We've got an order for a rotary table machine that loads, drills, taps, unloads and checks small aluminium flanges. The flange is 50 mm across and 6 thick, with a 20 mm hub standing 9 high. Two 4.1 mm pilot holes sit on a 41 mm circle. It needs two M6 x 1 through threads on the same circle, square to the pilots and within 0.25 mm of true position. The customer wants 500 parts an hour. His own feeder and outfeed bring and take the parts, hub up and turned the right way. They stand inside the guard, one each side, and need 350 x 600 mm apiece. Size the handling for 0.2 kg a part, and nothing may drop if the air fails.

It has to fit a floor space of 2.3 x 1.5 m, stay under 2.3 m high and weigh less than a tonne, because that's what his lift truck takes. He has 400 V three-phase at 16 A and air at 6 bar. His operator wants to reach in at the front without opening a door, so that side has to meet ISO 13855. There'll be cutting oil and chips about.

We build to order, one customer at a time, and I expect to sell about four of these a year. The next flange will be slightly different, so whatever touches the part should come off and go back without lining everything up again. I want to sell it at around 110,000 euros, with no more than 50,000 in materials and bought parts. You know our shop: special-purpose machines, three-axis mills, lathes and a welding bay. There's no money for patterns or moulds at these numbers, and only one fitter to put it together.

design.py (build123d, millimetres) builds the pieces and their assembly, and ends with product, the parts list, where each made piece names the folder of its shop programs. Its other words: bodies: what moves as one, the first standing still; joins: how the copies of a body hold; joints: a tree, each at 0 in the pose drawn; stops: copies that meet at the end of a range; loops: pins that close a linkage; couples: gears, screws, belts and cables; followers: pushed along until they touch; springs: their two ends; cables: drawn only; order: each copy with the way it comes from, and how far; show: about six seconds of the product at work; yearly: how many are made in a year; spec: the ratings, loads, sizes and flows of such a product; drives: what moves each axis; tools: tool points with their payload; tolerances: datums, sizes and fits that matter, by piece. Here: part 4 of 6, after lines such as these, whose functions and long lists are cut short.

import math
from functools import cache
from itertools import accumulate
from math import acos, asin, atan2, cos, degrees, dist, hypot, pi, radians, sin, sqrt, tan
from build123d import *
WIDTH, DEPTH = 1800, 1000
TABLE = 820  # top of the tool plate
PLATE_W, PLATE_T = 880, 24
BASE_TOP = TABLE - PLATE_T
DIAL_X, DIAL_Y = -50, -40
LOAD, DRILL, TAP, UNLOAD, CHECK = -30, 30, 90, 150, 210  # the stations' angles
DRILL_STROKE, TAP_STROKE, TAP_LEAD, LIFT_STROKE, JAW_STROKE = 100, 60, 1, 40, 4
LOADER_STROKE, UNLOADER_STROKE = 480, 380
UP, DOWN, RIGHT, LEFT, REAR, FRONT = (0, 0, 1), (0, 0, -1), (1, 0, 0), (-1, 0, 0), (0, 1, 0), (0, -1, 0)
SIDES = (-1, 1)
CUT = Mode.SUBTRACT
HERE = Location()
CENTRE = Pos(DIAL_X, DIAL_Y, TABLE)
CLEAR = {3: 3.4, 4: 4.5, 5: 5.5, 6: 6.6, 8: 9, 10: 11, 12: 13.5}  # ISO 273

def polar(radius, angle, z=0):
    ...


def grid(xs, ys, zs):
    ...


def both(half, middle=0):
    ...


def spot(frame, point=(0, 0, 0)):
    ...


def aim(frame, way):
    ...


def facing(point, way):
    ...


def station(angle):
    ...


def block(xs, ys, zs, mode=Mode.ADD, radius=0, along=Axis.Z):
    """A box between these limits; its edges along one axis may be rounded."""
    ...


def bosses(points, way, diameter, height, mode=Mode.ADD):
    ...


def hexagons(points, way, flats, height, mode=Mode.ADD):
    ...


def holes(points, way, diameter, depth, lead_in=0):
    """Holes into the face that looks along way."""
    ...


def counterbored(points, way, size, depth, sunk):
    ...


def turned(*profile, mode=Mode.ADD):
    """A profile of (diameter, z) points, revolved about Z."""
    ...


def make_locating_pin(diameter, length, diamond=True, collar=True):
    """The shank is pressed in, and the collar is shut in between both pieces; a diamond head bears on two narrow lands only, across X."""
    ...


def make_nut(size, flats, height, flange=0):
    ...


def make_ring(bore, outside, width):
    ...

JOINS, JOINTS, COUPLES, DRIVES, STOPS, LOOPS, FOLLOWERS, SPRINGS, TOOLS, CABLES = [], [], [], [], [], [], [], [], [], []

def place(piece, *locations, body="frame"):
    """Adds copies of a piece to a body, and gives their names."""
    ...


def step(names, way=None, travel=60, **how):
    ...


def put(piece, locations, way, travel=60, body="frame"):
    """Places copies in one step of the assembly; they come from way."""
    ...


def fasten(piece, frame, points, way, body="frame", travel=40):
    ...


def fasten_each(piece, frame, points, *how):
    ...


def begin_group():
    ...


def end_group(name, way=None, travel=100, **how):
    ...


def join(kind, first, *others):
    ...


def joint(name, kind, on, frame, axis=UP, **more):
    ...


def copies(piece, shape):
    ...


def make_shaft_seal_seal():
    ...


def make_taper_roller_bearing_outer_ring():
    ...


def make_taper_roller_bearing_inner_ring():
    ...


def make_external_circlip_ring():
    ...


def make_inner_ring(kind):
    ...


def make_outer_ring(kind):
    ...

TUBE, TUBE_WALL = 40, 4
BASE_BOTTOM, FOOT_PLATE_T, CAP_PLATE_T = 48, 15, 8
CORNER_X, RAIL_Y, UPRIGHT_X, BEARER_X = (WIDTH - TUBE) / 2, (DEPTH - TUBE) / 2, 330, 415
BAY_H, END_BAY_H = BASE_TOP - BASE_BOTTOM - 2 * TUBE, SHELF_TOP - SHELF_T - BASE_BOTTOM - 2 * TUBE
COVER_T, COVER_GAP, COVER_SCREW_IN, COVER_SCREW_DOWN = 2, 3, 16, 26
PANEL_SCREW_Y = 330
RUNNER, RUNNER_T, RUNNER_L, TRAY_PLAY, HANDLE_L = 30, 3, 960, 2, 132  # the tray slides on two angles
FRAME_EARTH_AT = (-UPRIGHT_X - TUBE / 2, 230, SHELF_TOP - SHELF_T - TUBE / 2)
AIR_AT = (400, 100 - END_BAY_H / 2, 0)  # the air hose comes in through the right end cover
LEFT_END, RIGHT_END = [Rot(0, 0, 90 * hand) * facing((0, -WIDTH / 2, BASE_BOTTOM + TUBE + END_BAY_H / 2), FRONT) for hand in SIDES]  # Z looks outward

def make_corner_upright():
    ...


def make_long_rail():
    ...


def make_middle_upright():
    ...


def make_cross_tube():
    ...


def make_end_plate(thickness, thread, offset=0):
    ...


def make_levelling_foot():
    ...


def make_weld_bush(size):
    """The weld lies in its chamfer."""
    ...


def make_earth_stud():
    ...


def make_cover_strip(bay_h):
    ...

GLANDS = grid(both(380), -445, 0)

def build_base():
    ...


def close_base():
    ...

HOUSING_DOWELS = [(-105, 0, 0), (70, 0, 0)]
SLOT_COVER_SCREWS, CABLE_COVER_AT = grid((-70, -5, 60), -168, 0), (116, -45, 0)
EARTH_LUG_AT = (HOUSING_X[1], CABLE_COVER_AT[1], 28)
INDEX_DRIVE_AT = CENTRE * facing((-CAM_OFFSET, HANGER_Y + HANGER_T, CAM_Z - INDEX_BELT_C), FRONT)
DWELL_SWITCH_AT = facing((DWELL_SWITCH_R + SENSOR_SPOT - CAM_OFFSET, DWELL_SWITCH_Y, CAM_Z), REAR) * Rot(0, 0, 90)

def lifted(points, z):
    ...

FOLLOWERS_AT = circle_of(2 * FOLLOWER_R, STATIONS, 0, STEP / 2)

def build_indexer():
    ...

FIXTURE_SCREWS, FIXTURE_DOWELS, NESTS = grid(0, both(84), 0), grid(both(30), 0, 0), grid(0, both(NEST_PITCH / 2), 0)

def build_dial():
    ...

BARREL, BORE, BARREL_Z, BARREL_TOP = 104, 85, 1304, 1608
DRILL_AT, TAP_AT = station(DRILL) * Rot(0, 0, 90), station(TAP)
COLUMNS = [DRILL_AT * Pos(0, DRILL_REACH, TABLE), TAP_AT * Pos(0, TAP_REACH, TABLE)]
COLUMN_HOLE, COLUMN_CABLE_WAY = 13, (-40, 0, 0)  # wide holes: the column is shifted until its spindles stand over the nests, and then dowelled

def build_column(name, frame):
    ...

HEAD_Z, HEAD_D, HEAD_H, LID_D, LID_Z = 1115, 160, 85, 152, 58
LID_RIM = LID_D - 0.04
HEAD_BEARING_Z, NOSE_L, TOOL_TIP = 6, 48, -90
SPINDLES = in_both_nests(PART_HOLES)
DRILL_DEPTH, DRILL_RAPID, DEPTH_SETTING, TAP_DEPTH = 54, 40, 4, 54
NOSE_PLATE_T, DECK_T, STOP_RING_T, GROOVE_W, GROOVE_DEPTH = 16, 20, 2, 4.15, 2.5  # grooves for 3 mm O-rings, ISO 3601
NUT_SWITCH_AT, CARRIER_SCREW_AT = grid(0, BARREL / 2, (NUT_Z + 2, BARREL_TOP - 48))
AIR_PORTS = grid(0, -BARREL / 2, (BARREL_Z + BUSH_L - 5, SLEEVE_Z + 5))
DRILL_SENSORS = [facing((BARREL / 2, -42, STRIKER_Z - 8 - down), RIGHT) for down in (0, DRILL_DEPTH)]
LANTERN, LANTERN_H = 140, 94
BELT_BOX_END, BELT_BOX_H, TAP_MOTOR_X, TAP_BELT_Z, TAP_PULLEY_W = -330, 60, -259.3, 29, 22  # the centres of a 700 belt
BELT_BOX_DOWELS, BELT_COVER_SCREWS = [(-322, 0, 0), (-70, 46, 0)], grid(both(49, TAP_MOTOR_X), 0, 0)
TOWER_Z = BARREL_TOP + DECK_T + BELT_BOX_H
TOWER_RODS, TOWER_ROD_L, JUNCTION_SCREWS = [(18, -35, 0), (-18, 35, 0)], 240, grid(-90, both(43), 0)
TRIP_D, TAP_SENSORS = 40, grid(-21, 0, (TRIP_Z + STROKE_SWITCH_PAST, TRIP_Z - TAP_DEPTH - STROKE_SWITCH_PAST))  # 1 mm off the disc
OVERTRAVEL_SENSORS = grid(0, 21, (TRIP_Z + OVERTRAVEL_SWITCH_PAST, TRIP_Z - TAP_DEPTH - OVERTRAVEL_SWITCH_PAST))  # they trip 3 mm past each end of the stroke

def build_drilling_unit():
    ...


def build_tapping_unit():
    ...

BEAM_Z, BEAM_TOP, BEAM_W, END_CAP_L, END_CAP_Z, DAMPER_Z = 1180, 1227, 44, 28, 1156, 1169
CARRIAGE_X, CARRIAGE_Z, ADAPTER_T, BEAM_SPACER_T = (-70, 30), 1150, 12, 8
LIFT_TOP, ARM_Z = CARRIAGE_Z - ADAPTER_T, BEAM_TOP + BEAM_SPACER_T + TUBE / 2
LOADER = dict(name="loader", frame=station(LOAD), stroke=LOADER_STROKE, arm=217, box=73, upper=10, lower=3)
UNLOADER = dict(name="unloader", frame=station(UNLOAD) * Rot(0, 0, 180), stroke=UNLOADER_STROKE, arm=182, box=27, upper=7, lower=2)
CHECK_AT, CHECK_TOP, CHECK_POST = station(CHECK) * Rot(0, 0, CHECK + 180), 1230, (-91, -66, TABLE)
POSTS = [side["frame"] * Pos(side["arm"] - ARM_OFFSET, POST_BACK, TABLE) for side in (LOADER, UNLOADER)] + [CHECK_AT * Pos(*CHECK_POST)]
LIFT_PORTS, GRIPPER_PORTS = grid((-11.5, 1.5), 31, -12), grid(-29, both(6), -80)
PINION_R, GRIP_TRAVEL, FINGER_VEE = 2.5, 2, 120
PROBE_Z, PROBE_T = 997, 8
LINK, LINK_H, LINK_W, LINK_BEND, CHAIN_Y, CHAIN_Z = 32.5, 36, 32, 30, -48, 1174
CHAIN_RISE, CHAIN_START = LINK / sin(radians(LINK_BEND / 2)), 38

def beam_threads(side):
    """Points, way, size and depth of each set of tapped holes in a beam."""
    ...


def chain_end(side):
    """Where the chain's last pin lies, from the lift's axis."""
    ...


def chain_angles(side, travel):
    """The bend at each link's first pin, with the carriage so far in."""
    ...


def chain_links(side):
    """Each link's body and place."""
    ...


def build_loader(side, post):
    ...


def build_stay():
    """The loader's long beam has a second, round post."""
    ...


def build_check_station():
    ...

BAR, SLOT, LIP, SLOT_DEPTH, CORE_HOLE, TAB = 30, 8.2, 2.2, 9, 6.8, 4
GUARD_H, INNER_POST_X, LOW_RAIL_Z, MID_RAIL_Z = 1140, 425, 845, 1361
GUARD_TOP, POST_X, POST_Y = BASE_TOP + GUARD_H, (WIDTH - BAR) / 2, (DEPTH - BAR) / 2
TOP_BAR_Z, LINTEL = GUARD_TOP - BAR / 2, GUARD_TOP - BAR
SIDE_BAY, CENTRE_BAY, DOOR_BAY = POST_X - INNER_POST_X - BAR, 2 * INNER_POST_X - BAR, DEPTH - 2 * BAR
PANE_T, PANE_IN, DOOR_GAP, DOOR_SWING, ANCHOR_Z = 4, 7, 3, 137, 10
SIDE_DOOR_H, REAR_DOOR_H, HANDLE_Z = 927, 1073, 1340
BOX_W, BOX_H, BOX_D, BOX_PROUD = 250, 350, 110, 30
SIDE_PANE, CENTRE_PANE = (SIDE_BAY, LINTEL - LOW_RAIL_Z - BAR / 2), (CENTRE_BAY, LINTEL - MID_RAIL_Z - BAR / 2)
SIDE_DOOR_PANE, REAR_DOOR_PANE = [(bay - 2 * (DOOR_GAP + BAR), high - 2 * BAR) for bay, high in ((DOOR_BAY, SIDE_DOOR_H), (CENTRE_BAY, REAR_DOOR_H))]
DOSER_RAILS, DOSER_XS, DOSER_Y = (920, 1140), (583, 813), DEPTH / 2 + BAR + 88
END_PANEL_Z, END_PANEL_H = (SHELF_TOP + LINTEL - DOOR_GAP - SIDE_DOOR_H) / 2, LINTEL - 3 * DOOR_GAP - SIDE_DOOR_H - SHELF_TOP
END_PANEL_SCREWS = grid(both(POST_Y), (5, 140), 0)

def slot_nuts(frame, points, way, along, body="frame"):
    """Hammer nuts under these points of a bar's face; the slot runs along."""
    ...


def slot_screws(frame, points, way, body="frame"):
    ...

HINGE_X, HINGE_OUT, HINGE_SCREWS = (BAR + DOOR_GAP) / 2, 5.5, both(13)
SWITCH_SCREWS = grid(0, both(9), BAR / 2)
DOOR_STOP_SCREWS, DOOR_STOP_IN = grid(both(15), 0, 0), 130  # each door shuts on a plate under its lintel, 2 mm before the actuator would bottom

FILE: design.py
def bar_between(start, end, closed):
    """The place of a bar that runs from start to end, its closed face looking that way."""
    along = (Vector(end) - Vector(start)).normalized()
    return Plane(origin=start, x_dir=along.cross(Vector(closed)), z_dir=along).location


def slide_in(piece, at, ends, way=None, travel=60, body="frame"):
    """A bar takes a screw in its ends; the heads slide into the slots of its neighbours."""
    begin_group()
    bar = step(place(piece, at, body=body))[0]
    for z in ends:
        fasten("Button screw M8x20", at, [(0, 0, z + LIP if z else -LIP)], UP if z else DOWN, body)
    end_group(bar.lower(), way, travel)
    return bar


def glaze(kind, frame, way, body="frame"):
    begin_group()
    pane = step(place(f"{kind} pane", frame, body=body))[0]
    step(place(f"{kind} gasket", frame, body=body), in_place="wound")
    end_group(pane.lower(), way, 40)


def build_wall(side):
    """The front or the rear wall, built flat round its panes and set on its anchors."""
    y, low, inner = side * POST_Y, LOW_RAIL_Z + BAR / 2, INNER_POST_X - BAR / 2
    feet = grid(both(POST_X), y, BASE_TOP)
    put("Post anchor", [Pos(*p) for p in feet], UP)
    begin_group()
    slide_in("Top bar", bar_between((BAR / 2 - POST_X, y, TOP_BAR_Z), (POST_X, y, TOP_BAR_Z), (0, side, 0)), (0, WIDTH - 2 * BAR))
    for hand in SIDES:
        slide_in("Inner post", Pos(hand * INNER_POST_X, y, TABLE), [LINTEL - TABLE], (hand, 0, 0), SIDE_BAY + 50)
    if side < 0:
        glaze("Centre", facing((0, y, LINTEL - CENTRE_PANE[1] / 2), FRONT), DOWN)
        put("Middle rail", bar_between((-inner, y, MID_RAIL_Z), (inner, y, MID_RAIL_Z), FRONT), DOWN)
        for hand in SIDES:
            back = facing((hand * (INNER_POST_X - BAR), y + BAR / 2, MID_RAIL_Z), REAR)
            slot_nuts(back, [(hand * BAR, 0, 0)], UP, REAR)
            slot_nuts(back, grid((0, -hand * BAR), 0, 0), UP, RIGHT)
            put("Joining plate", back, REAR)
            slot_screws(back, grid((-BAR, 0, BAR), 0, 0), UP)
    for hand in SIDES:
        out = (hand, 0, 0)
        slide_in("Low rail", bar_between((hand * (inner + BAR), y, LOW_RAIL_Z), (hand * POST_X, y, LOW_RAIL_Z), FRONT), (0, SIDE_BAY), DOWN)
        glaze("Side", facing((hand * (POST_X + INNER_POST_X) / 2, y, (low + LINTEL) / 2), FRONT), out)
        post = put("Corner post", Pos(hand * POST_X, y, BASE_TOP), UP, GUARD_H + 20)
        join("press", post, put("Post cap", Pos(hand * POST_X, y, GUARD_TOP), UP))
    end_group("front wall" if side < 0 else "rear wall", path=[[0, 0, 21], [0, side * 300, 0]])
    fasten_each("Set screw M5x8", Pos(0, 10.3, ANCHOR_Z), feet, REAR, "frame", 25)
    fasten("Screw M8x40", HERE, grid(both(INNER_POST_X), y, BASE_TOP), DOWN, travel=90)


def build_door(name, kind, frame, hand, opening):
    """In the frame -Y is outside, and the hinges lie to the side of hand."""
    width, height = opening
    top = LINTEL - DOOR_GAP
    middle, stile, low = top - BAR - height / 2, (width + BAR) / 2, top - height - 2 * BAR
    rails, edge = both((height + BAR) / 2, middle), stile + BAR / 2 + DOOR_GAP
    hinges = [frame * Pos(hand * (stile + HINGE_X), -BAR / 2 - HINGE_OUT, z) * Rot(0, 90 - 90 * hand, 0) for z in (low + 130, top - 130)]
    switch = frame * Pos(-hand * edge, BAR / 2 + 52, LINTEL) * Rot(0, 0, 90 - 90 * hand)
    slot_nuts(switch, SWITCH_SCREWS, RIGHT, REAR)
    latch = put("Door switch", switch, aim(switch, RIGHT), 60)
    slot_screws(switch, SWITCH_SCREWS, RIGHT)
    lintel = frame * facing((-hand * (edge - DOOR_STOP_IN), BAR / 2, TOP_BAR_Z), REAR)
    slot_nuts(lintel, DOOR_STOP_SCREWS, UP, RIGHT)
    stop = put("Door stop", lintel, aim(lintel, UP))
    slot_screws(lintel, DOOR_STOP_SCREWS, UP)
    begin_group()
    step(place(f"{kind} stile", frame * Pos(-stile, 0, low) * Rot(0, 0, -90), body=name))
    for z, way in zip(rails, (DOWN, UP)):
        rail = slide_in(f"{kind} rail", frame * bar_between((-width / 2, 0, z), (0, 0, z), way), (0, width), way, body=name)
    glaze(kind, frame * facing((0, 0, middle), FRONT), aim(frame, RIGHT), name)
    put(f"{kind} stile", frame * Pos(stile, 0, low) * Rot(0, 0, 90), UP, height + 80, name)
    handle, tongue = frame * Pos(-hand * stile, -BAR / 2, HANDLE_Z), frame * Pos(-hand * stile, BAR / 2, LINTEL - 18)
    for piece, at, screws, way in (("Door handle", handle, grid(0, 0, both(HANDLE_L / 2)), FRONT), ("Switch actuator", tongue, [(0, 0, -22)], REAR)):
        slot_nuts(at, screws, way, UP, name)
        fitted = put(piece, at, aim(at, way), body=name)
        slot_screws(at, screws, way, name)
    for at in hinges:
        slot_nuts(at, grid(-HINGE_X, HINGE_OUT, HINGE_SCREWS), FRONT, UP, name)
    end_group(name, aim(frame, FRONT))
    for at in hinges:
        slot_nuts(at, grid(HINGE_X, HINGE_OUT, HINGE_SCREWS), FRONT, UP)
        step(place("Hinge fixed leaf", at) + place("Hinge moving leaf", at, body=name), aim(frame, FRONT))
        for way, body in ((1, "frame"), (-1, name)):
            slot_screws(at, grid(way * HINGE_X, HINGE_OUT, HINGE_SCREWS), FRONT, body)
    joint(name, "hinge", "frame", hinges[0], range=[0, DOOR_SWING], holds_by=[fitted, latch])
    STOPS.append({"joint": name, "at": 0, "between": [rail, stop]})


def make_end_panel():
    with BuildPart() as panel:
        block(both(DEPTH / 2 - DOOR_GAP), both(END_PANEL_H / 2), (0, TAB), radius=5)
        holes(END_PANEL_SCREWS, DOWN, CLEAR[6], TAB)
    return panel.part


def make_oil_doser():
    with BuildPart() as doser:
        block(both(30), (-88, -84), (-160, 26))
        block(both(22), (-88, -84), (-152, -20), CUT, 4, Axis.Y)
        for z in (-166, 26):
            block(both(30), (-88, 0), (z, z + 6))
            bosses([(0, 0, z)], UP, 154, 6)
        turned((0, 32), (44, 32), (44, 64), (0, 64))
        bosses(grid((-45, -20), 0, -166), DOWN, 14, 26)
        holes(grid(both(18), -88, 0), FRONT, CLEAR[6], TAB)
    return doser.part


def make_oil_tank():
    return make_ring(142, 150, 186)


def make_level_tube():
    return make_ring(5, 8, 186)


# The light curtain stands between the posts of the open front. By ISO 13855 (14 mm, 2 m/s) the dial, which stops in 63 ms, needs 126 mm and has 135;
# the spindles, which stop in 135 ms, need 270 mm and have 516
CURTAIN_Z, CURTAIN_L, CURTAIN_T, CURTAIN_SCREWS = 1083, 520, 13, grid(0, 0, both(230))


def make_light_curtain():
    with BuildPart() as stick:
        block(both(BAR / 2), (0, CURTAIN_T), both(CURTAIN_L / 2), radius=2)
        counterbored([(x, CURTAIN_T, z) for x, _, z in CURTAIN_SCREWS], REAR, 6, CURTAIN_T, CURTAIN_T - TAB)
    return stick.part


def build_guard():
    for side in SIDES:
        build_wall(side)
    for hand in SIDES:
        at = Pos(hand * CENTRE_BAY / 2, -POST_Y, CURTAIN_Z) * Rot(0, 0, 90 * hand)
        slot_nuts(at, CURTAIN_SCREWS, REAR, UP)
        put("Light curtain", at, aim(at, REAR), 20)
        slot_screws(at, CURTAIN_SCREWS, REAR)
    for x in both(POST_X) + both(INNER_POST_X):
        put("Roof bar", bar_between((x, -DOOR_BAY / 2, TOP_BAR_Z), (x, 0, TOP_BAR_Z), UP), UP)
        for side in SIDES:
            inward = -x / abs(x)
            corner = Plane(origin=(x + inward * BAR / 2, side * DOOR_BAY / 2, TOP_BAR_Z), x_dir=(inward, 0, 0), z_dir=(0, 0, -inward * side)).location
            slot_nuts(corner, [(19, 0, 0)], REAR, RIGHT)
            slot_nuts(corner, [(0, 19, 0)], RIGHT, REAR)
            put("Angle bracket", corner, UP)
            slot_screws(corner, [(19, 0, 0)], REAR)
            slot_screws(corner, [(0, 19, 0)], RIGHT)
    for z in DOSER_RAILS:
        ends = grid((INNER_POST_X, POST_X), DEPTH / 2, z)
        slot_nuts(HERE, ends, REAR, UP)
        put("Doser rail", bar_between((INNER_POST_X - BAR / 2, POST_Y + BAR, z), (POST_X, POST_Y + BAR, z), UP), REAR)
        fasten("Washer M6", Pos(0, BAR, 0), ends, REAR)
        fasten("Screw M6x40", Pos(0, BAR + 3, 0), ends, REAR, travel=50)
    for x in DOSER_XS:
        at, screws = Pos(x, DOSER_Y, DOSER_RAILS[1]), grid(both(18), -88, 0)
        slot_nuts(at, screws, REAR, RIGHT)
        step(place("Oil doser", at) + place("Oil level tube", at * Pos(0, -79.5, -160)), REAR)
        slot_screws(at, screws, REAR)
        put("Oil tank", at * Pos(0, 0, -160), REAR, 170)
    for hand, post in zip(SIDES, ("Corner post-3", "Corner post-4")):
        join("glue", post, put("Door buffer", Pos(hand * (POST_X - BAR / 2), DOOR_BAY / 2, 1775) * Rot(0, 0, 90 * hand), (-hand, 0, 0)))
        build_door("left door" if hand < 0 else "right door", "Side door", Pos(hand * POST_X, 0, 0) * Rot(0, 0, 90 * hand), -hand, SIDE_DOOR_PANE)
    build_door("rear door", "Rear door", Pos(0, POST_Y, 0) * Rot(0, 0, 180), 1, REAR_DOOR_PANE)


def close_ends():
    for hand in SIDES:
        end = Rot(0, 0, 90 * hand) * facing((0, -WIDTH / 2, END_PANEL_Z), FRONT)
        slot_nuts(end, END_PANEL_SCREWS, UP, REAR)
        put("End panel", end, aim(end, UP))
        slot_screws(end, END_PANEL_SCREWS, UP)


# ---------------------------------------------------------------- operator box; Z looks at the operator
BOX_AT = facing((INNER_POST_X - (BAR + BOX_W) / 2, -DEPTH / 2 - BOX_PROUD, MID_RAIL_Z + (BAR + BOX_H) / 2), FRONT)

FRONT_T, BOX_RIM, DISPLAY_Y, BUTTON_HOLE = 3, 8, 84, 22.5  # IEC 60947-5-1
BUTTONS = dict(zip(("Red button", "Green button", "Emergency stop", "Black button"), grid(both(51), (-97, -15), 0)))
FRONT_SCREWS = grid(both(BOX_W / 2 - 15), both(73), 0) + grid(0, both(BOX_H / 2 - 15), 0)
BOX_CORNERS = grid(both(BOX_W / 2 - 16), both(BOX_H / 2 - 16), 0)
BOX_FLOOR_SCREWS, BOX_SIDE_SCREWS = grid(both(70), -BOX_H / 2, -BOX_PROUD - BAR / 2), grid(BOX_W / 2, 110, -BOX_PROUD - BAR / 2)
BOX_GLAND = (85, -140, -BOX_D)
START_BOX_AT, START_BOX_SCREWS, GLAND_SCREW_X = Pos(-272, -372, TABLE) * Rot(0, 0, 20), grid(0, both(22), 0), 14


def make_operator_box():
    with BuildPart() as box:
        block(both(BOX_W / 2), both(BOX_H / 2), (-BOX_D, 1), radius=10)
        block(both(BOX_W / 2 - BOX_RIM + 0.5), both(BOX_H / 2 - BOX_RIM + 0.5), (-FRONT_T, 1), CUT, 3)
        block(both(BOX_W / 2 - 21), both(BOX_H / 2 - 21), (-20, 0), CUT, 20)
        block(both(BOX_W / 2 - TAB), both(BOX_H / 2 - TAB), (TAB - BOX_D, -15), CUT, 6)
        bosses(lifted(BOX_CORNERS, -FRONT_T), UP, 11, 3)
        hexagons(BOX_CORNERS, UP, 4, -2, CUT)
        holes(lifted(FRONT_SCREWS, -FRONT_T), UP, 4, 10)
        holes(BOX_FLOOR_SCREWS, FRONT, CLEAR[6], TAB)
        holes(BOX_SIDE_SCREWS, RIGHT, CLEAR[6], TAB)
        hexagons([BOX_GLAND], DOWN, 19, 14)
        holes([BOX_GLAND], UP, 8, 14)
        holes([BOX_GLAND], DOWN, 8, TAB)
    return box.part


def make_front_plate():
    with BuildPart() as plate:
        block(both(BOX_W / 2 - BOX_RIM), both(BOX_H / 2 - BOX_RIM), (-FRONT_T, 0))
        holes(grid(both(BOX_W / 2 - BOX_RIM - 4), both(BOX_H / 2 - BOX_RIM - 4), 0), UP, 30, FRONT_T)
        block(both(69), both(34, DISPLAY_Y), (-FRONT_T, 0), CUT)
        holes(BUTTONS.values(), UP, BUTTON_HOLE, FRONT_T)
        holes(FRONT_SCREWS, UP, CLEAR[4], FRONT_T)
    return plate.part


DISPLAY_WINDOW = (-50, 32), (4, 23), (4, 5)
DISPLAY = "text display 148 x 76, two lines, nine keys, 24 V, with panel clip set"


def make_text_display():
    with BuildPart() as display:
        block(both(74), both(38), (0, 5), radius=3)
        block(both(68.9), both(33.9), (-24, 0))
        block(*DISPLAY_WINDOW, CUT)
        for x, y, _ in grid((-42, -20, 2, 24), -9, 0) + grid(51, (15, -1), 0) + grid((24, 40, 58), -23, 0):
            block(both(6.5, x), both(5.5, y), (5, 6), radius=1.5)
    return display.part


def make_display_window():
    with BuildPart() as window:
        block(*DISPLAY_WINDOW)
    return window.part


PUSH_BUTTON, STOP_BUTTON = "push button 22 mm, flush, 24 V", "emergency stop button 22 mm, 40 mushroom, twist release"


def make_bezel(diameter, height):
    with BuildPart() as bezel:
        turned((0, -18), (22, -18), (22, 0), (diameter, 0), (diameter, height - 1), (diameter - 2, height), (24, height), (24, 1), (0, 1))
    return bezel.part


def make_button_cap():
    with BuildPart() as cap:
        turned((0, 1), (24, 1), (24, 10), (22, 11), (0, 11))
    return cap.part


def make_mushroom():
    with BuildPart() as mushroom:
        turned((0, 1), (24, 1), (24, 16), (39, 18), (39, 31), (0, 31))
        fillet(mushroom.edges().filter_by(GeomType.CIRCLE).sort_by(Axis.Z)[-1], 6)
    return mushroom.part


def make_contact_block():
    with BuildPart() as contact:
        turned((22, 0), (29, 0), (29, -18), (0, -18), (0, -16.5), (22.4, -16.5), (22.4, -8), (22, -8))
        block(both(10), both(14), (-34, -18))
    return contact.part


def make_start_box(closed, rim):
    way = UP if closed else DOWN
    with BuildPart() as half:
        block(both(31), both(36), (closed, rim), radius=4)
        block(both(28), both(33), (closed - 3 * way[2], rim), CUT, 2)
        holes([(0, 0, closed)], way, BUTTON_HOLE if closed else 12, 3)
        if not closed:
            holes(START_BOX_SCREWS, DOWN, CLEAR[4], 3)
    return half.part


def make_flange_gland():
    with BuildPart() as gland:
        block(both(20), both(11), (0, 6), radius=4)
        turned((0, 6), (17, 6), (17, 14), (20, 14), (20, 28), (15, 33), (0, 33))
        holes([(0, 0, 0)], DOWN, 12, 33)
        holes(grid(both(GLAND_SCREW_X), 0, 0), DOWN, CLEAR[4], 6)
    return gland.part


def fit_button(kind, frame):
    step(place("Emergency stop disc" if kind == "Emergency stop" else "Button bezel", frame) + place(kind, frame), aim(frame, UP))
    put("Contact block", frame * Pos(0, 0, -FRONT_T), aim(frame, DOWN), 30)


def build_controls():
    slot_nuts(BOX_AT, BOX_FLOOR_SCREWS, REAR, RIGHT)
    slot_nuts(BOX_AT, BOX_SIDE_SCREWS, LEFT, REAR)
    put("Operator box", BOX_AT, FRONT, 150)
    slot_screws(BOX_AT, BOX_FLOOR_SCREWS, REAR)
    slot_screws(BOX_AT, BOX_SIDE_SCREWS, LEFT)
    begin_group()
    plate = step(place("Front plate", BOX_AT))[0]
    display, window = step([place(piece, BOX_AT * Pos(0, DISPLAY_Y, 0))[0] for piece in ("Text display", "Display window")], FRONT)
    join("clamp", display, plate)
    join("glue", display, window)
    for kind, at in BUTTONS.items():
        fit_button(kind, BOX_AT * Pos(*at))
    end_group("front plate", FRONT)
    fasten("Button screw M4x10", BOX_AT, FRONT_SCREWS, UP)
    put("Start box base", START_BOX_AT, UP)
    fasten("Screw M4x12", START_BOX_AT, lifted(START_BOX_SCREWS, 3), UP)
    begin_group()
    step(place("Start box lid", START_BOX_AT))
    fit_button("Green button", START_BOX_AT * Pos(0, 0, 52))
    end_group("start box lid", UP, 40)
    for x, y, _ in GLANDS:
        put("Flange gland", Pos(x, y, TABLE), UP)
        fasten("Screw M4x12", Pos(x, y, TABLE), grid(both(GLAND_SCREW_X), 0, 6), UP)


# ---------------------------------------------------------------- switch cabinet in the left end of the base, valves in the right end
CABINET_W, CABINET_H, CABINET_D, CABINET_T, CABINET_LUG_T = 900, 480, 210, 1.5, 3
OPENING_W, OPENING_H, LID_LAP = 680, 410, 25
CABINET_SCREWS = grid(both(PANEL_SCREW_Y), both((END_BAY_H + TUBE) / 2), 0)
CABINET_LID_SCREWS = grid((*both(OPENING_W / 2 + 13), 0), both(OPENING_H / 2 + 13), 0)
MAIN_SWITCH_AT, MAINS_AT, LID_EARTH_AT = (-405, 150, 0), (-405, -180, 0), (-280, 150, 0)
PANEL_W, PANEL_H, PANEL_T, PANEL_DEEP = 660, 390, 4, 180
PANEL_AT, PANEL_SCREWS = LEFT_END * Pos(0, 0, -PANEL_DEEP), grid(both(PANEL_W / 2 - 15), both(PANEL_H / 2 - 15), 0)
ENTRY_Y, ENTRY_PITCH, RAIL_ROWS, DUCT_ROWS, RAIL_L = 215, 20, (140, 25, -125), (90, -37), 600
ENTRIES = {"operator box": 7, "loader": 6, "dwell switch": 3, "right curtain": 4, "start box": 5, "check station": 8, "doors": 5, "left curtain": 4, "indexer earth": 2, "index motor": 10,
           "drill motor": 10, "drill switch 1": 3, "drill switch 2": 3, "valves": 6, "unloader": 6, "doser 2": 4, "tap motor": 10, "tap switches": 5, "doser 1": 4, "frame earth": 3.5}  # cable diameters, front to rear
RAIL_SCREWS = grid(both(RAIL_L / 2 - 10), 0, 0)
VALVE_PLATE_AT = Rot(0, 0, 90) * facing((0, -UPRIGHT_X - TUBE / 2 - PANEL_T, BASE_BOTTOM + TUBE / 2), FRONT)
VALVE_PLATE_SCREWS, VALVES_AT, AIR_UNIT_AT = grid(both(PANEL_SCREW_Y), 0, 0), (-80, 100, 0), (200, 120, 0)
# piece: row, places along the rail, width, height, depth
SWITCHGEAR = {"Terminal row": (0, (0,), 400, 50, 46), "PLC": (1, (-180,), 196, 80, 62), "Safety relay": (1, (-40,), 45, 80, 110), "Curtain relay": (1, (15,), 45, 80, 110),
              "Power supply": (1, (90,), 70, 80, 110), "Brake rectifier": (1, (170, 210), 30, 60, 50), "Coupling relay": (1, (245,), 16, 80, 70), "Index motor breaker": (2, (-255,), 45, 86, 80),
              "Tap motor breaker": (2, (-205,), 45, 86, 80), "Drill motor breaker": (2, (-155,), 45, 86, 80), "Contactor": (2, range(-100, 101, 50), 45, 70, 80),
              "Line breaker": (2, (158,), 54, 80, 70), "Inverter": (2, (240,), 68, 128, 130)}
ENTRY_W, ENTRY_T = ENTRY_PITCH * len(ENTRIES), 8
ENTRY_SCREWS = grid(both(ENTRY_W / 2 + 12), both(10, ENTRY_Y), -CABINET_D - ENTRY_T)


def lane(name):
    """How far behind the machine's middle a cable enters the cabinet."""
    return ENTRY_PITCH * (list(ENTRIES).index(name) - (len(ENTRIES) - 1) / 2)


def make_cabinet():
    back = CABINET_T - CABINET_D
    with BuildPart() as cabinet:
        block(both(CABINET_W / 2), both(CABINET_H / 2), (-CABINET_D, 0), radius=3)
        block(both(CABINET_W / 2 - CABINET_T), both(CABINET_H / 2 - CABINET_T), (back, -CABINET_T), CUT, 1.5)
        block(both(OPENING_W / 2), both(OPENING_H / 2), (-CABINET_T, 0), CUT, 10)
        block(both(ENTRY_W / 2), both(10, ENTRY_Y), (-CABINET_D, back), CUT)
        holes(lifted(ENTRY_SCREWS, back), UP, 7, CABINET_T)
        for x, y, _ in CABINET_SCREWS:
            side = y / abs(y)
            block(both(15, x), (side * CABINET_H / 2, y + side * 12), (0, CABINET_LUG_T))
            block(both(15, x), (side * CABINET_H / 2, side * (CABINET_H / 2 + CABINET_LUG_T)), (-40, 0))
        holes(CABINET_SCREWS, DOWN, 7.5, CABINET_LUG_T)
        bosses(CABINET_LID_SCREWS, DOWN, 14, 12)
        holes(CABINET_LID_SCREWS, UP, 6, 10)
        bosses(lifted(PANEL_SCREWS, back), UP, 16, -back - PANEL_DEEP - PANEL_T)
        holes(lifted(PANEL_SCREWS, -PANEL_DEEP - PANEL_T), UP, 6, 12)
        holes([MAIN_SWITCH_AT], UP, BUTTON_HOLE, CABINET_T)
        holes([MAINS_AT], UP, 20.5, CABINET_T)  # M20 gland, EN 62444
    return cabinet.part


def make_entry_plate():
    with BuildPart() as plate:
        block(both(ENTRY_W / 2 + 22), both(20, ENTRY_Y), (-CABINET_D - ENTRY_T, -CABINET_D), radius=5)
        holes(ENTRY_SCREWS, DOWN, CLEAR[6], ENTRY_T)
        for name, diameter in ENTRIES.items():
            holes([(-lane(name), ENTRY_Y, -CABINET_D)], UP, diameter, ENTRY_T)
    return plate.part


def make_cabinet_lid():
    with BuildPart() as lid:  # without its foamed gasket
        block(both(OPENING_W / 2 + LID_LAP), both(OPENING_H / 2 + LID_LAP), (0, COVER_T), radius=8)
        holes(CABINET_LID_SCREWS, DOWN, 7, COVER_T)
        holes([LID_EARTH_AT], DOWN, CLEAR[5], COVER_T)
    return lid.part


def make_electrical_plate():
    with BuildPart() as plate:
        block(both(PANEL_W / 2), both(PANEL_H / 2), (-PANEL_T, 0), radius=5)
        holes(PANEL_SCREWS, UP, 7.5, PANEL_T)
        holes([(x, y, 0) for x, _, _ in RAIL_SCREWS for y in RAIL_ROWS + DUCT_ROWS], UP, 4, PANEL_T)
    return plate.part


def make_valve_plate():
    with BuildPart() as plate:
        block(both(PANEL_SCREW_Y + 20), (-TUBE / 2, AIR_UNIT_AT[1] + 30), (-PANEL_T, 0), radius=5)
        holes(VALVE_PLATE_SCREWS, UP, 7.5, PANEL_T)
        holes(grid(both(125, VALVES_AT[0]), VALVES_AT[1], 0) + grid(both(70, AIR_UNIT_AT[0]), AIR_UNIT_AT[1], 0), UP, 4, PANEL_T)
    return plate.part


def make_din_rail():
    with BuildPart() as rail:
        block(both(RAIL_L / 2), both(13.5), (0, 7.5))
        block(both(RAIL_L / 2), both(17.5), (6.5, 7.5))
        block(both(RAIL_L / 2), both(12.5), (1, 7.5), CUT)
        holes(RAIL_SCREWS, DOWN, 5.2, 1)
    return rail.part


def make_wiring_duct():
    with BuildPart() as duct:
        block(both(RAIL_L / 2), both(12.5), (0, 40))
        block(both(RAIL_L / 2), both(11), (1, 40), CUT)
        holes(RAIL_SCREWS, DOWN, 5.2, 1)
    return duct.part


def make_rail_device(kind):
    width, height, depth = SWITCHGEAR[kind][2:]
    with BuildPart() as device:
        block(both(width / 2), both(height / 2), (4, 0.8 * depth))
        block(both(width / 2), both(height / 4), (4, depth))
        block(both(width), both(14), (4, 7.5), CUT)
        block(both(width), both(17.5), (6.5, 7.5), CUT)
        count = int(width // 14)
        holes(grid([(k + 0.5) * width / count - width / 2 for k in range(count)], both(0.38 * height), 0.8 * depth), UP, 6, 4)
    return device.part


def make_valve_terminal():
    with BuildPart() as valves:
        block(both(135), both(30), (0, 4))
        block(both(112), both(30), (0, 36))
        with Locations(*grid(range(-99, 100, 22), 0, 50)):
            Box(18, 56, 28)
        holes(grid(both(125), 0, 0), DOWN, CLEAR[4], 4)
    return valves.part


def make_air_unit():
    with BuildPart() as unit:
        block(both(80), both(15), (0, 4))
        block(both(60), both(20), (0, 52), radius=4)
        bosses([(0, -20, 28)], FRONT, 36, 45)
        bosses(grid((-40, 0), 20, 28), REAR, 28, 32)
        bosses([(0, 0, 52)], UP, 38, 16)
        holes(grid(both(70), 0, 0), DOWN, CLEAR[4], 4)
    return unit.part


def make_main_switch_handle():
    with BuildPart() as handle:
        turned((0, -16), (22, -16), (22, 0), (64, 0), (64, 5), (46, 14), (0, 14))
        block(both(6), both(26), (5, 32), radius=4)
    return handle.part


def make_main_switch():
    with BuildPart() as switch:
        turned((22, 0), (54, 0), (54, -60), (0, -60), (0, -15), (22, -15))
    return switch.part


def make_inlet_gland():
    with BuildPart() as gland:
        turned((0, -9), (20, -9), (20, 0), (22, 0), (22, 20), (16, 26), (0, 26))
        hexagons([(0, 0, 0)], UP, 24, 5)
        holes([(0, 0, 26)], UP, 12, 35)
    return gland.part


def make_gland_nut():
    with BuildPart() as nut:
        hexagons([(0, 0, 0)], DOWN, 26, 6)
        holes([(0, 0, 0)], UP, 20, 6)
    return nut.part


def fit_through(outside, inside, frame, point, wall):
    fasten(outside, frame, [point], UP)
    way_out = [(0, 0, -30)] + [(150, 0, 0), (0, 0, 150)] * (frame is LEFT_END)
    step(place(inside, frame * Pos(*point) * Pos(0, 0, -wall)), path=[aim(frame, move) for move in way_out])


def build_valves():
    out = aim(VALVE_PLATE_AT, UP)
    begin_group()
    step(place("Valve plate", VALVE_PLATE_AT))
    for piece, at, screw in (("Valve terminal", VALVES_AT, 125), ("Air service unit", AIR_UNIT_AT, 70)):
        put(piece, VALVE_PLATE_AT * Pos(*at), out)
        fasten("Button screw M4x8", VALVE_PLATE_AT * Pos(*at), grid(both(screw), 0, 4), UP)
    end_group("valve plate", path=[[200, 0, 0], [0, 0, 100]])
    fasten("Screw M6x12", VALVE_PLATE_AT, VALVE_PLATE_SCREWS, UP)


def build_switchgear():
    out = aim(LEFT_END, UP)
    begin_group()
    step(place("Switch cabinet", LEFT_END))
    put("Cable entry plate", LEFT_END, RIGHT)
    fasten("Screw M6x16", LEFT_END, ENTRY_SCREWS, DOWN)
    for point in lifted(ENTRY_SCREWS, CABINET_T - CABINET_D):
        step(place("Nut M6", LEFT_END * Pos(*point)), path=[aim(LEFT_END, move) for move in ((0, 0, 40), (0, -60, 0), (0, 0, CABINET_D))])
    fit_through("Main switch handle", "Main switch", LEFT_END, MAIN_SWITCH_AT, CABINET_T)
    fit_through("Inlet gland", "Gland nut", LEFT_END, MAINS_AT, CABINET_T)
    end_group("switch cabinet", out, CABINET_D + 20)
    fasten("Screw M6x12", LEFT_END, lifted(CABINET_SCREWS, CABINET_LUG_T), UP)
    begin_group()
    step(place("Electrical plate", PANEL_AT))
    rails = put("DIN rail", [PANEL_AT * Pos(0, y, 0) for y in RAIL_ROWS], out)
    put("Wiring duct", [PANEL_AT * Pos(0, y, 0) for y in DUCT_ROWS], out)
    fasten("Button screw M4x6", PANEL_AT, [(x, y, 1) for x, _, _ in RAIL_SCREWS for y in RAIL_ROWS + DUCT_ROWS], UP, travel=60)
    for piece, (row, places, *_) in SWITCHGEAR.items():
        for x in places:
            join("clamp", put(piece, PANEL_AT * Pos(x, RAIL_ROWS[row], 0), aim(PANEL_AT, RIGHT), RAIL_L), rails[row])
    end_group("electrical plate", out, 200)
    fasten("Screw M6x12", PANEL_AT, PANEL_SCREWS, UP)
    earth = LEFT_END * facing(LID_EARTH_AT, DOWN) * Rot(0, 0, 180)
    begin_group()
    step(place("Cabinet lid", LEFT_END))
    fasten("Screw M5x16", LEFT_END, lifted([LID_EARTH_AT], COVER_T), UP)
    for piece, z in (("Earth nut", 0), ("Earth lug", 5), ("Earth nut", 6)):
        put(piece, earth * Pos(0, 0, z), aim(earth, UP))
    end_group("cabinet lid", out)
    fasten("Button screw M6x10", LEFT_END, lifted(CABINET_LID_SCREWS, COVER_T), UP)


# ---------------------------------------------------------------- oil nozzles
NOZZLE_POSTS, NOZZLE_POST_L = [(275, 185, TABLE), (75, 290, TABLE)], 190
SPRAY_BLOCKS = [Pos(x, y, z + NOZZLE_POST_L) * Rot(0, 0, turn) for (x, y, z), turn in zip(NOZZLE_POSTS, (DRILL, 0))]


def make_spray_block():
    with BuildPart() as spray:
        block(both(14), both(24), (0, 24), radius=2)
        bosses(grid(-14, range(-15, 16, 10), 12), LEFT, 8, 8)
        bosses([(0, 15, 24)], UP, 10, 14)
        counterbored([(0, 0, 24)], UP, 6, 24, 14)
    return spray.part


def build_oilers():
    put("Nozzle post", [Pos(*p) for p in NOZZLE_POSTS], UP, 20)
    for at in SPRAY_BLOCKS:
        put("Spray block", at, UP, 20)
        fasten("Screw M6x20", at, [(0, 0, 10)], UP)


# ---------------------------------------------------------------- cables and tubes
POWER, SIGNAL, AIR, CLEAR_AIR, EARTH = "dark grey rubber", "black rubber", "black plastic", "#dfe3d8 plastic", "#9ac21e plastic"
DROP_X, TUBE_DROP_X, UNDER_PLATE, OVER_CABLES = -225, 285, 725, 742


def run(points, radius, frame=HERE, body="frame"):
    """A cable's points along these corners, each bent to the radius."""
    corners = [Vector(spot(frame, p)) for p in points]
    ways = [(b - a).normalized() for a, b in zip(corners, corners[1:])]
    through = [(corners[0], ways[0])]
    for corner, before, after in zip(corners[1:], ways, ways[1:]):
        reach = radius * tan(radians(before.get_angle(after)) / 2)
        through += [(corner - before * reach, before), (corner + after * reach, after)]
    through.append((corners[-1], ways[-1]))
    apart = [here for here, beyond in zip(through, through[1:]) if (beyond[0] - here[0]).dot(here[1]) > 0.5] + through[-1:]
    return [passing(HERE, at, way, body) for at, way in apart]


def passing(frame, point, way, body="frame"):
    return [body, spot(frame, point), aim(frame, way)]


def cable(diameter, finish, points, frame=HERE, radius=0, then=()):
    CABLES.append({"d": diameter, "finish": finish, "through": [*run(points, radius or 3.5 * diameter, frame), *then]})


def down_from(x, y):
    return [(x, y, UNDER_PLATE)]


def into_cabinet(name):
    row = RAIL_ROWS[0] + SWITCHGEAR["Terminal row"][3] / 2
    return [spot(PANEL_AT, (-lane(name), y, z)) for y, z in ((ENTRY_Y, -120), (ENTRY_Y, 22), (row, 22))]


def to_terminals(name, finish, points, y, level=UNDER_PLATE, **how):
    """A cable along these points, which drops at y and goes on into the cabinet."""
    inside = into_cabinet(name)
    cable(ENTRIES[name], finish, [*points, (DROP_X, y, level), (DROP_X, y, inside[0][2]), *inside], **how)


def to_valves(valve, y, level=UNDER_PLATE):
    x, port_y, top = spot(VALVE_PLATE_AT * Pos(*VALVES_AT), (22 * valve - 99, 30, 22))
    return [(TUBE_DROP_X, y, level), (TUBE_DROP_X, y, top + 360), (TUBE_DROP_X, port_y, top + 80), (x, port_y, top + 80), (x, port_y, top)]


def down_column(column, k, over):
    """The k-th way in at a column's cap and out through its foot."""
    x, y, _ = polar(15, 72 * k)
    cap, foot = (5, 28 - 14 * k), (COLUMN_CABLE_WAY[0] + x, y)
    return [spot(COLUMNS[column], (*at, z - TABLE)) for at, z in ((cap, over), (cap, BARREL_Z - 40), (foot, TABLE + 80), (foot, UNDER_PLATE))]


def wire_units():
    drill, tap = station(DRILL), station(TAP)
    near = lambda frame, *points: [spot(frame, p) for p in points]
    to_terminals("drill motor", POWER, down_column(0, 0, BARREL_TOP + DECK_T + LANTERN_H + 4), 20)
    for k, (_, _, z) in enumerate(AIR_PORTS):
        rise = near(drill, (61, 0, z + 18), (61, 0, z + 45), (92, 18 - 10 * k, z + 95), (92, 18 - 10 * k, 1645 + 10 * k))
        cable(8, AIR, rise + down_column(0, 1 + k, rise[-1][2]) + to_valves(4 - k, 85 - 70 * k))
        (_, _, low), (_, _, high) = AIR_PORTS
        cable(4, AIR, [(58 + 6 * k, y, at) for y, at in ((6, low), (24, low), (24, high), (6, high))], drill)  # each line opens the other's check valve
    for k, sensor in enumerate(DRILL_SENSORS):
        x, y, z = spot(DRILL_AT * sensor, (0, -20, 4))
        rise = [(x, y, z), (x, y, z - 11), (x + 40 + 6 * k, y, z - 11), (x + 40 + 6 * k, y + 24, 1630)]
        to_terminals(f"drill switch {k + 1}", SIGNAL, rise + down_column(0, 3 + k, 1630), 48 + 6 * k)
    to_terminals("tap motor", POWER, near(tap, (TAP_MOTOR_X - 133, 70, 1750), (TAP_MOTOR_X - 133, 115, 1750), (-270, 115, 1750), (-270, 115, 1660)) + down_column(1, 3, 1660), 170)
    to_terminals("tap switches", CLEAR_AIR, near(tap, (-102, -15, TOWER_Z + 86), (-102, -15, 1805), (-190, 105, 1830), (-230, 135, 1645)) + down_column(1, 1, 1645), 182)
    for k, (x, _, z) in enumerate(TAP_SENSORS[::-1]):
        cable(3, SIGNAL, [(x - 44, 0, z), (-78 - 5 * k, 0, z), (-78 - 5 * k, 0, TOWER_Z + 72)], tap)
    from_behind = [[(0, y + 44, z), (0, 78 + 10 * k, z)] for k, (_, y, z) in enumerate(OVERTRAVEL_SENSORS[::-1])]
    for k, start in enumerate([[(0, 83, NUT_SWITCH_AT[2] + 4.5)], *from_behind]):
        x, y, z = JUNCTION_SCREWS[0][0], start[-1][1], TOWER_Z + 30 + 12 * k
        cable(3, SIGNAL, start + [(0, y, z), (x, y, z), (x, 35, z)], tap)
    x, y, z = spot(INDEX_DRIVE_AT, (145, 37, -78))
    to_terminals("index motor", POWER, [(x, y, z), (x, 0, z)], 0, z)
    x, y, z = spot(CENTRE * DWELL_SWITCH_AT, (0, -20, 6))
    over_guard, clear_y, belt_way_x = TABLE - PLATE_T - 5, y + 5, DIAL_X - 10
    round_flag = [(x, y, z), (x + 12, y, z), (x + 12, clear_y, TABLE + 10), (belt_way_x, clear_y, TABLE + 10), (belt_way_x, clear_y, over_guard)]
    to_terminals("dwell switch", SIGNAL, round_flag, clear_y, over_guard)
    x, y, z = spot(CENTRE, CABLE_COVER_AT)
    lug = DIAL_X + EARTH_LUG_AT[0] + 2.5
    to_terminals("indexer earth", EARTH, [(lug, y, z + 13), (lug, y, z + 5), (x, y, z + 5)] + down_from(x, y), y)


def wire_loader(side, post, cable_y, valve, air_y):
    name, frame, stroke, box = side["name"], side["frame"], side["stroke"], side["box"]
    traverse, lift, hand, end = f"{name} traverse", f"{name} lift", 1 if side is LOADER else -1, box + 75

    def down_post(y, level):
        x, at_y, _ = spot(post, (-8, y, 0))
        over = [spot(frame, p) for p in ((end, -2 * y, 1245), (end + 24, -2 * y, 1245), (end + 24, -2 * y, 1322 - y))]
        return over + [(x, at_y, 1322 - y), (x, at_y, level)]

    to_terminals(name, SIGNAL, down_post(-4, UNDER_PLATE), cable_y)
    cable(6, AIR, down_post(4, OVER_CABLES) + [(DROP_X, air_y, OVER_CABLES)] * (side is UNLOADER) + to_valves(valve, air_y, OVER_CABLES))
    (near, _, _), (far, _, _) = beam_threads(side)[2][0]
    port = BEAM_TOP + 6.5
    cable(4, AIR, [(near + 13, 0, port), (box - 75, 0, port)], frame)
    cable(4, AIR, [(far - 13, 0, port), (far - 30, 0, port), (far - 70, 10, 1252), (far - 130, 36, 1236), (box + 30, 36, 1245), (box + 30, 16, 1245)], frame)
    for x, up in ((-6, box - 10), (stroke - 34, box + 10)):
        cable(2, SIGNAL, [(x, 20, BEAM_Z + 26.5), (up, 20, BEAM_Z + 26.5), (up, 36, BEAM_Z + 26.5), (up, 36, 1255), (up, 16, 1255)], frame)
    out = frame * Pos(stroke, 0, 0)
    tool = Pos(*spot(out, (0, 0, LIFT_TOP))) * Rot(0, 0, LOAD)
    leads = [(4, CLEAR_AIR, [passing(tool, (x, -hand * y, z), (0, hand, 0), traverse)]) for x, y, z in LIFT_PORTS]
    leads.append((2, SIGNAL, [passing(tool, (-5, -hand * 19, -22), (0, hand, 0), traverse)]))
    for _, middle, _ in NESTS:
        round_lift = [passing(tool, (-46, -hand * 20, -26), (0, hand, 0), traverse)] * (middle * hand > 0)
        for diameter, finish, (x, y, z) in [(4, CLEAR_AIR, p) for p in GRIPPER_PORTS] + [(2, SIGNAL, (-20, 0, -95))]:
            leads.append((diameter, finish, round_lift + [passing(tool, (x - 36, middle + y, z + 6), DOWN, lift), passing(tool, (x, middle + y, z), (1, 0, 0.4), lift)]))
    if side is UNLOADER:
        leads.append((2, SIGNAL, [passing(tool, (48, 20, -30), FRONT, traverse), passing(tool, (22, -86, -138), DOWN, lift)]))
    mouth = side["arm"] + CHAIN_START - LINK
    for (diameter, finish, tail), (_, y, z) in zip(leads, grid(0, (-6, 0, 6), (-9, -3, 3, 9))):
        chain = [passing(at, (LINK / 2, y, z), RIGHT, body) for body, at in chain_links(side)]
        chain += [passing(out, (chain_end(side) - LINK, CHAIN_Y + y, CHAIN_Z - z), LEFT, traverse), passing(out, (z - 60, CHAIN_Y + y - 8, CARRIAGE_Z - 4), DOWN, traverse)]
        top = CHAIN_Z + CHAIN_RISE + z
        cable(diameter, finish, [(end - 30 - z, y, BEAM_TOP + 43), (end - 30 - z, y, top), (mouth - 24 + y, y, top), (mouth - 24 + y, CHAIN_Y + y, top), (mouth + 16, CHAIN_Y + y, top)], frame, then=chain + tail)


def wire_check_station():
    near = lambda *points: [spot(CHECK_AT, p) for p in points]
    x, y, _ = CHECK_POST
    to_terminals("check station", "light grey rubber", near((x - 72, y, 1020), (x - 135, y + 30, 1050), (x - 135, y + 30, 1285), (x - 6, y, 1285), (x - 6, y, UNDER_PLATE)), -150, radius=40)
    cable(6, CLEAR_AIR, near((x - 50, y - 15, 1140), (x - 50, y - 15, 1272), (x + 7, y - 6, 1300), (x + 7, y - 6, OVER_CABLES)) + to_valves(1, -200, OVER_CABLES))
    for k, (port_x, port_y, port_z) in enumerate(LIFT_PORTS + [(-5, 19, -22)]):
        z, aside = CHECK_TOP + port_z, 48 + 6 * k
        cable(4 if k < 2 else 2, CLEAR_AIR, near((port_x, port_y, z), (port_x, aside, z), (x - 35 - 8 * k, aside, z), (x - 35 - 8 * k, 0, 1100), (x - 35 - 8 * k, y + 31, 1100)))
    for k, (px, py, pz) in enumerate(lifted(SPINDLES, PROBE_Z + PROBE_T + 19) + lifted(NESTS, PROBE_Z + 39)):
        start, over = (x - 66 + 5 * (k % 3), y + 18 + 6 * (k // 3)), 5 * k - 12
        hang = [passing(CHECK_AT, (44, py * 0.7, 1120), (-0.3, py / 120, -1), "check slide"), passing(CHECK_AT, (px, py, pz), DOWN, "check slide")]
        cable(4 if k < 4 else 3, CLEAR_AIR, [(*start, 1140), (*start, 1160), (x - 75, over - 10, 1205), (-90, over, 1245), (25, over, 1245), (58, over, 1205)], CHECK_AT, 30, hang)


def wire_oilers():
    for k, (spray, angle, doser) in enumerate(zip(SPRAY_BLOCKS, (DRILL, TAP), DOSER_XS)):
        head = station(angle) * Rot(0, 0, angle) * Pos(0, 0, HEAD_Z + TOOL_TIP)
        for outlet, (x, y, _) in zip(range(-15, 16, 10), sorted(SPINDLES, key=lambda p: p[1])):
            cable(3, "copper", [(-22, outlet, 12), (-28, outlet, 12)], spray, then=[passing(head, (52, y, 14), LEFT), passing(head, (x + 14, y, -4), (-1, 0, -0.6))])
        x, y, z = spot(spray, (0, 15, 38))
        under_rail = lambda dx, top=-192: [(doser + dx, DOSER_Y, DOSER_RAILS[1] + top), (doser + dx, DOSER_Y, BASE_TOP + 16), (doser + dx, 400, BASE_TOP + 16)]
        rise = [(365, 185, TABLE + 12), (300, 145, 1290), (150, 215, 1290), (x, y, 1160)] if k else [(340, 200, TABLE + 12), (340, 200, z + 40), (x, y, z + 40)]
        cable(6, CLEAR_AIR, under_rail(-45) + [(480, 300 - 20 * k, TABLE + 12)] + rise + [(x, y, z)])
        cable(6, AIR, under_rail(-20) + [(doser - 20, 330 + 20 * k, UNDER_PLATE)] + to_valves(7 + k, 300 + 20 * k))
        to_terminals(f"doser {k + 1}", SIGNAL, under_rail(0, -166) + [(doser, 320 + 20 * k, UNDER_PLATE - 12), (DROP_X, 290 + 20 * k, UNDER_PLATE - 12)], 194 - 36 * k, UNDER_PLATE - 12)


def wire_controls():
    def down_post(hand, aside=2):
        x, y, _ = GLANDS[hand > 0]
        return [(hand * INNER_POST_X, y + aside, 925), (x, y + aside, 880), *down_from(x, y + aside)]

    for hand, name, drop_y in zip(SIDES, ("left curtain", "right curtain"), (-122, -167)):
        x, back = hand * (CENTRE_BAY - CURTAIN_T) / 2, BAR / 2 - POST_Y
        to_terminals(name, SIGNAL, [(x, back, 915), (x, back + 18, 915)] + down_post(hand, -3.8)[1:], drop_y)
    x, y, z = spot(BOX_AT, BOX_GLAND)
    inside = [spot(BOX_AT, p) for p in ((0, DISPLAY_Y, -24), (0, DISPLAY_Y, -70), (*BOX_GLAND[:2], -70))]
    to_terminals("operator box", SIGNAL, inside + [(x, y + 42, z), (INNER_POST_X, y + 42, z), (INNER_POST_X, 42 - POST_Y, z - 100)] + down_post(1), -195)
    for x, y, _ in BUTTONS.values():
        for lead in both(5, x):
            cable(2, "#1e3c96 plastic", [(lead, y, -37), (lead, y, -52), (lead + y / 8, DISPLAY_Y - 20, -52), (lead + y / 8, DISPLAY_Y - 20, -24)], BOX_AT)
    switch, y, z = POST_X - 108, POST_Y - 31, LINTEL - 7
    cable(5, SIGNAL, [(switch, y, z), (CENTRE_BAY / 2, y, z)])
    cable(5, SIGNAL, [(CENTRE_BAY / 2 - 78, y, z), (-switch, y, z)])
    to_terminals("doors", SIGNAL, [(-switch, y - 10, z), (-INNER_POST_X, y - 10, z + 4), (-INNER_POST_X, 42 - POST_Y, z + 4)] + down_post(-1), -135)
    x, y, z = spot(START_BOX_AT, (0, 0, 15))
    to_terminals("start box", SIGNAL, [(x, y, z)] + down_from(x, y), -160)


def wire_switchgear():
    (x, switch, _), (_, inlet, _), terminals = MAIN_SWITCH_AT, MAINS_AT, SWITCHGEAR["Terminal row"][4] - PANEL_DEEP
    poles = -CABINET_T - 60
    cable(11, POWER, [(x, inlet, 90), (x, inlet, -110), (x, switch - 12, -110), (x, switch - 12, poles)], LEFT_END)
    cable(11, POWER, [(x, switch + 12, poles), (x, switch + 12, terminals - 8), (-200, RAIL_ROWS[0], terminals - 8)], LEFT_END)
    x, y, _ = LID_EARTH_AT
    cable(3.5, EARTH, [(x, y - 15, -7.5), (x, -150, -7.5), (-176, -150, -30), (-176, RAIL_ROWS[0], -30), (-176, RAIL_ROWS[0], terminals)], LEFT_END)  # with slack to take the lid off
    x, y, z = spot(Pos(-2, 0, -6), FRAME_EARTH_AT)
    inside = into_cabinet("frame earth")
    cable(ENTRIES["frame earth"], EARTH, [(x, y, z), (x, y, inside[0][2]), *inside])
    unit, inlet = VALVE_PLATE_AT * Pos(*AIR_UNIT_AT), RIGHT_END * Pos(*AIR_AT)
    cable(10, AIR, [spot(inlet, (0, 0, 90)), spot(unit, (AIR_AT[0] - AIR_UNIT_AT[0], 0, 28)), spot(unit, (60, 0, 28))])
    cable(10, AIR, [(-60, -8, 22), (VALVES_AT[0] + 112 - AIR_UNIT_AT[0], -8, 22)], unit)
    x, y, z = spot(VALVE_PLATE_AT * Pos(*VALVES_AT), (-112, 0, 22))
    to_terminals("valves", SIGNAL, [(x, y, z), (x, y - 50, z), (x, y - 50, 480), (TUBE_DROP_X - 15, y - 50, 480), (TUBE_DROP_X - 15, 110, 480), (TUBE_DROP_X - 15, 110, UNDER_PLATE)], 110)
    round_ducts = lambda y, z: [(-RAIL_L / 2 - 20, y, z), (-RAIL_L / 2 - 20, RAIL_ROWS[0], z), (-200, RAIL_ROWS[0], z)]
    for row, places, width, height, depth in list(SWITCHGEAR.values())[1:]:
        for k, (x, y, z) in enumerate(grid([x + side * width / 4 for x in places for side in SIDES], RAIL_ROWS[row] + 0.38 * height, 0.8 * depth)):
            duct, deep = DUCT_ROWS[row - 1] + 3 * (k % 6) - 7.5, 12 + 4 * (k // 6) + depth / 10
            cable(2.5, SIGNAL if row > 1 else "#1e3c96 plastic", [(x, y, z), (x, y, z + 12), (x, duct, z + 12), (x, duct, deep)] + round_ducts(duct, deep), PANEL_AT)


def lay_cables():
    wire_switchgear()
    wire_units()
    wire_loader(LOADER, POSTS[0], cable_y=-183, valve=0, air_y=-215)
    wire_loader(UNLOADER, POSTS[1], cable_y=130, valve=6, air_y=275)
    wire_check_station()
    wire_oilers()
    wire_controls()


# ---------------------------------------------------------------- the machine
def traverse_moves(inward):
    """Both loaders run together, and each chain rolls on link by link."""
    marks = sorted({0, UNLOADER_STROKE, LOADER_STROKE, *[k * LINK for k in range(int(LOADER_STROKE / LINK) + 1)]}, reverse=not inward)
    for before, travel in zip(marks, marks[1:]):
        move = {"index cam": 360 * travel / LOADER_STROKE} if inward else {}
        for side in (LOADER, UNLOADER):
            move[f"{side['name']} traverse"] = here = min(travel, side["stroke"])
            turns = list(zip(chain_links(side), chain_angles(side, here)[1:], chain_angles(side, 0)[1:]))
            move.update({body: round(now - drawn, 3) for (body, _), now, drawn in turns[:-1]})
        yield {"move": move, "seconds": round(abs(travel - before) / 400, 3), "steady": True}


def lifts(height):
    return dict.fromkeys(("loader lift", "unloader lift", "check slide"), height)


def grip(name, travel):
    return {f"{name} jaw 1": travel, f"{name} jaw 3": travel}


def pin_holes(points, z, zone):
    return {"general": "ISO 2768-mK", "features": [{"at": list(at), "size": "H7", "position": zone} for at in lifted(points, z)]}


TOLERANCES = {
    "Tool plate": pin_holes([spot(CENTRE, p) for p in HOUSING_DOWELS], -5, 0.13),
    "Indexer housing": pin_holes(HOUSING_DOWELS, 5, 0.04),
    "Follower turret": pin_holes(FOLLOWERS_AT, 2, 0.02),
    "together": [["Tool plate", "Column foot"]] + [[f"{unit} mounting plate", piece] for unit in ("Drill", "Tap") for piece in ("Column pad", f"{unit} barrel")],
    "Tap deck": pin_holes(BELT_BOX_DOWELS, DECK_T - 5, 0.04),
    "Belt housing": pin_holes(BELT_BOX_DOWELS, 5, 0.04),
    "Head body": {"general": "ISO 2768-mK", "features": [{"at": [LID_D / 2, 0, LID_Z + 12], "size": "H7"}]},
    "Head lid": {"general": "ISO 2768-mK", "features": [{"at": [LID_RIM / 2, 0, 12], "size": "h7"}]},
}

SHOW = [
    {"move": grip("loader", GRIP_TRAVEL), "seconds": 0.2},
    {"move": lifts(LIFT_STROKE), "seconds": 0.4},
    *traverse_moves(inward=True),
    {"move": {**lifts(0), "drill feed": DRILL_DEPTH, "drill spindle": -1080, "tap feed": TAP_DEPTH}, "seconds": 1.6},
    {"move": {**grip("loader", 0), **grip("unloader", GRIP_TRAVEL), "drill spindle": -1215}, "seconds": 0.2},
    {"move": {**lifts(LIFT_STROKE), "drill feed": 0, "drill spindle": -2160, "tap feed": 0}, "seconds": 1.4},
    *traverse_moves(inward=False),
    {"move": {**lifts(0), **grip("unloader", 0)}, "seconds": 0.4},
]

build_base()
build_switchgear()
build_valves()
build_indexer()
build_dial()
for column_name, column_frame in zip(("drill", "tap"), COLUMNS):
    build_column(column_name, column_frame)
build_tapping_unit()
build_drilling_unit()

for loader, loader_post in zip((LOADER, UNLOADER), POSTS):
    build_loader(loader, loader_post)
build_stay()
build_check_station()
build_oilers()
build_guard()
build_controls()
close_base()
close_ends()
lay_cables()

if __name__ == "__main__":
    assembly = Compound(children=[
        *copies("Diamond pin 5x20", make_locating_pin(5, 20, collar=False)),  # Diamond pin 5x20
        *copies("Diamond pin 5x16", make_locating_pin(5, 16, collar=False)),  # Diamond pin 5x16
        *copies("Diamond pin 6x20", make_locating_pin(6, 20)),  # Diamond pin 6x20
        *copies("Diamond pin 10x18", make_locating_pin(10, 18)),  # Diamond pin 10x18
        *copies("Locating pin 6x20", make_locating_pin(6, 20, diamond=False)),  # Locating pin 6x20
        *copies("Nut M6", make_nut(6, 10, 5.2)),  # Nut M6
        *copies("Nut M8", make_nut(8, 13, 6.8)),  # Nut M8
        *copies("Shaft seal", make_shaft_seal_seal()),  # Shaft seal
        *copies("Bearing 30203 outer ring", make_taper_roller_bearing_outer_ring()),  # Bearing 30203 outer ring
        *copies("Bearing 30203 inner ring", make_taper_roller_bearing_inner_ring()),  # Bearing 30203 inner ring
        *copies("Circlip", make_external_circlip_ring()),  # Circlip
        *copies("Bearing 6901 outer ring", make_outer_ring("6901")),  # Bearing 6901 outer ring
        *copies("Bearing 6901 inner ring", make_inner_ring("6901")),  # Bearing 6901 inner ring
        *copies("Bearing 6004 outer ring", make_outer_ring("6004")),  # Bearing 6004 outer ring
        *copies("Bearing 6004 inner ring", make_inner_ring("6004")),  # Bearing 6004 inner ring
        *copies("Bearing 6005 outer ring", make_outer_ring("6005")),  # Bearing 6005 outer ring
        *copies("Bearing 6005 inner ring", make_inner_ring("6005")),  # Bearing 6005 inner ring
        *copies("Corner upright", make_corner_upright()),  # Corner upright
        *copies("Long rail", make_long_rail()),  # Long rail
        *copies("Middle upright", make_middle_upright()),  # Middle upright
        *copies("Cross tube", make_cross_tube()),  # Cross tube
        *copies("Foot plate", make_end_plate(FOOT_PLATE_T, 16)),  # Foot plate
        *copies("Cap plate", make_end_plate(CAP_PLATE_T, 8, (TUBE - BAR) / 2)),  # Cap plate
        *copies("Levelling foot", make_levelling_foot()),  # Levelling foot
        *copies("Foot lock nut", make_nut(16, 24, 8)),  # Foot lock nut
        *copies("Weld bush M6", make_weld_bush(6)),  # Weld bush M6
        *copies("Weld bush M8", make_weld_bush(8)),  # Weld bush M8
        *copies("Earth stud", make_earth_stud()),  # Earth stud
        *copies("Cover strip", make_cover_strip(BAY_H)),  # Cover strip
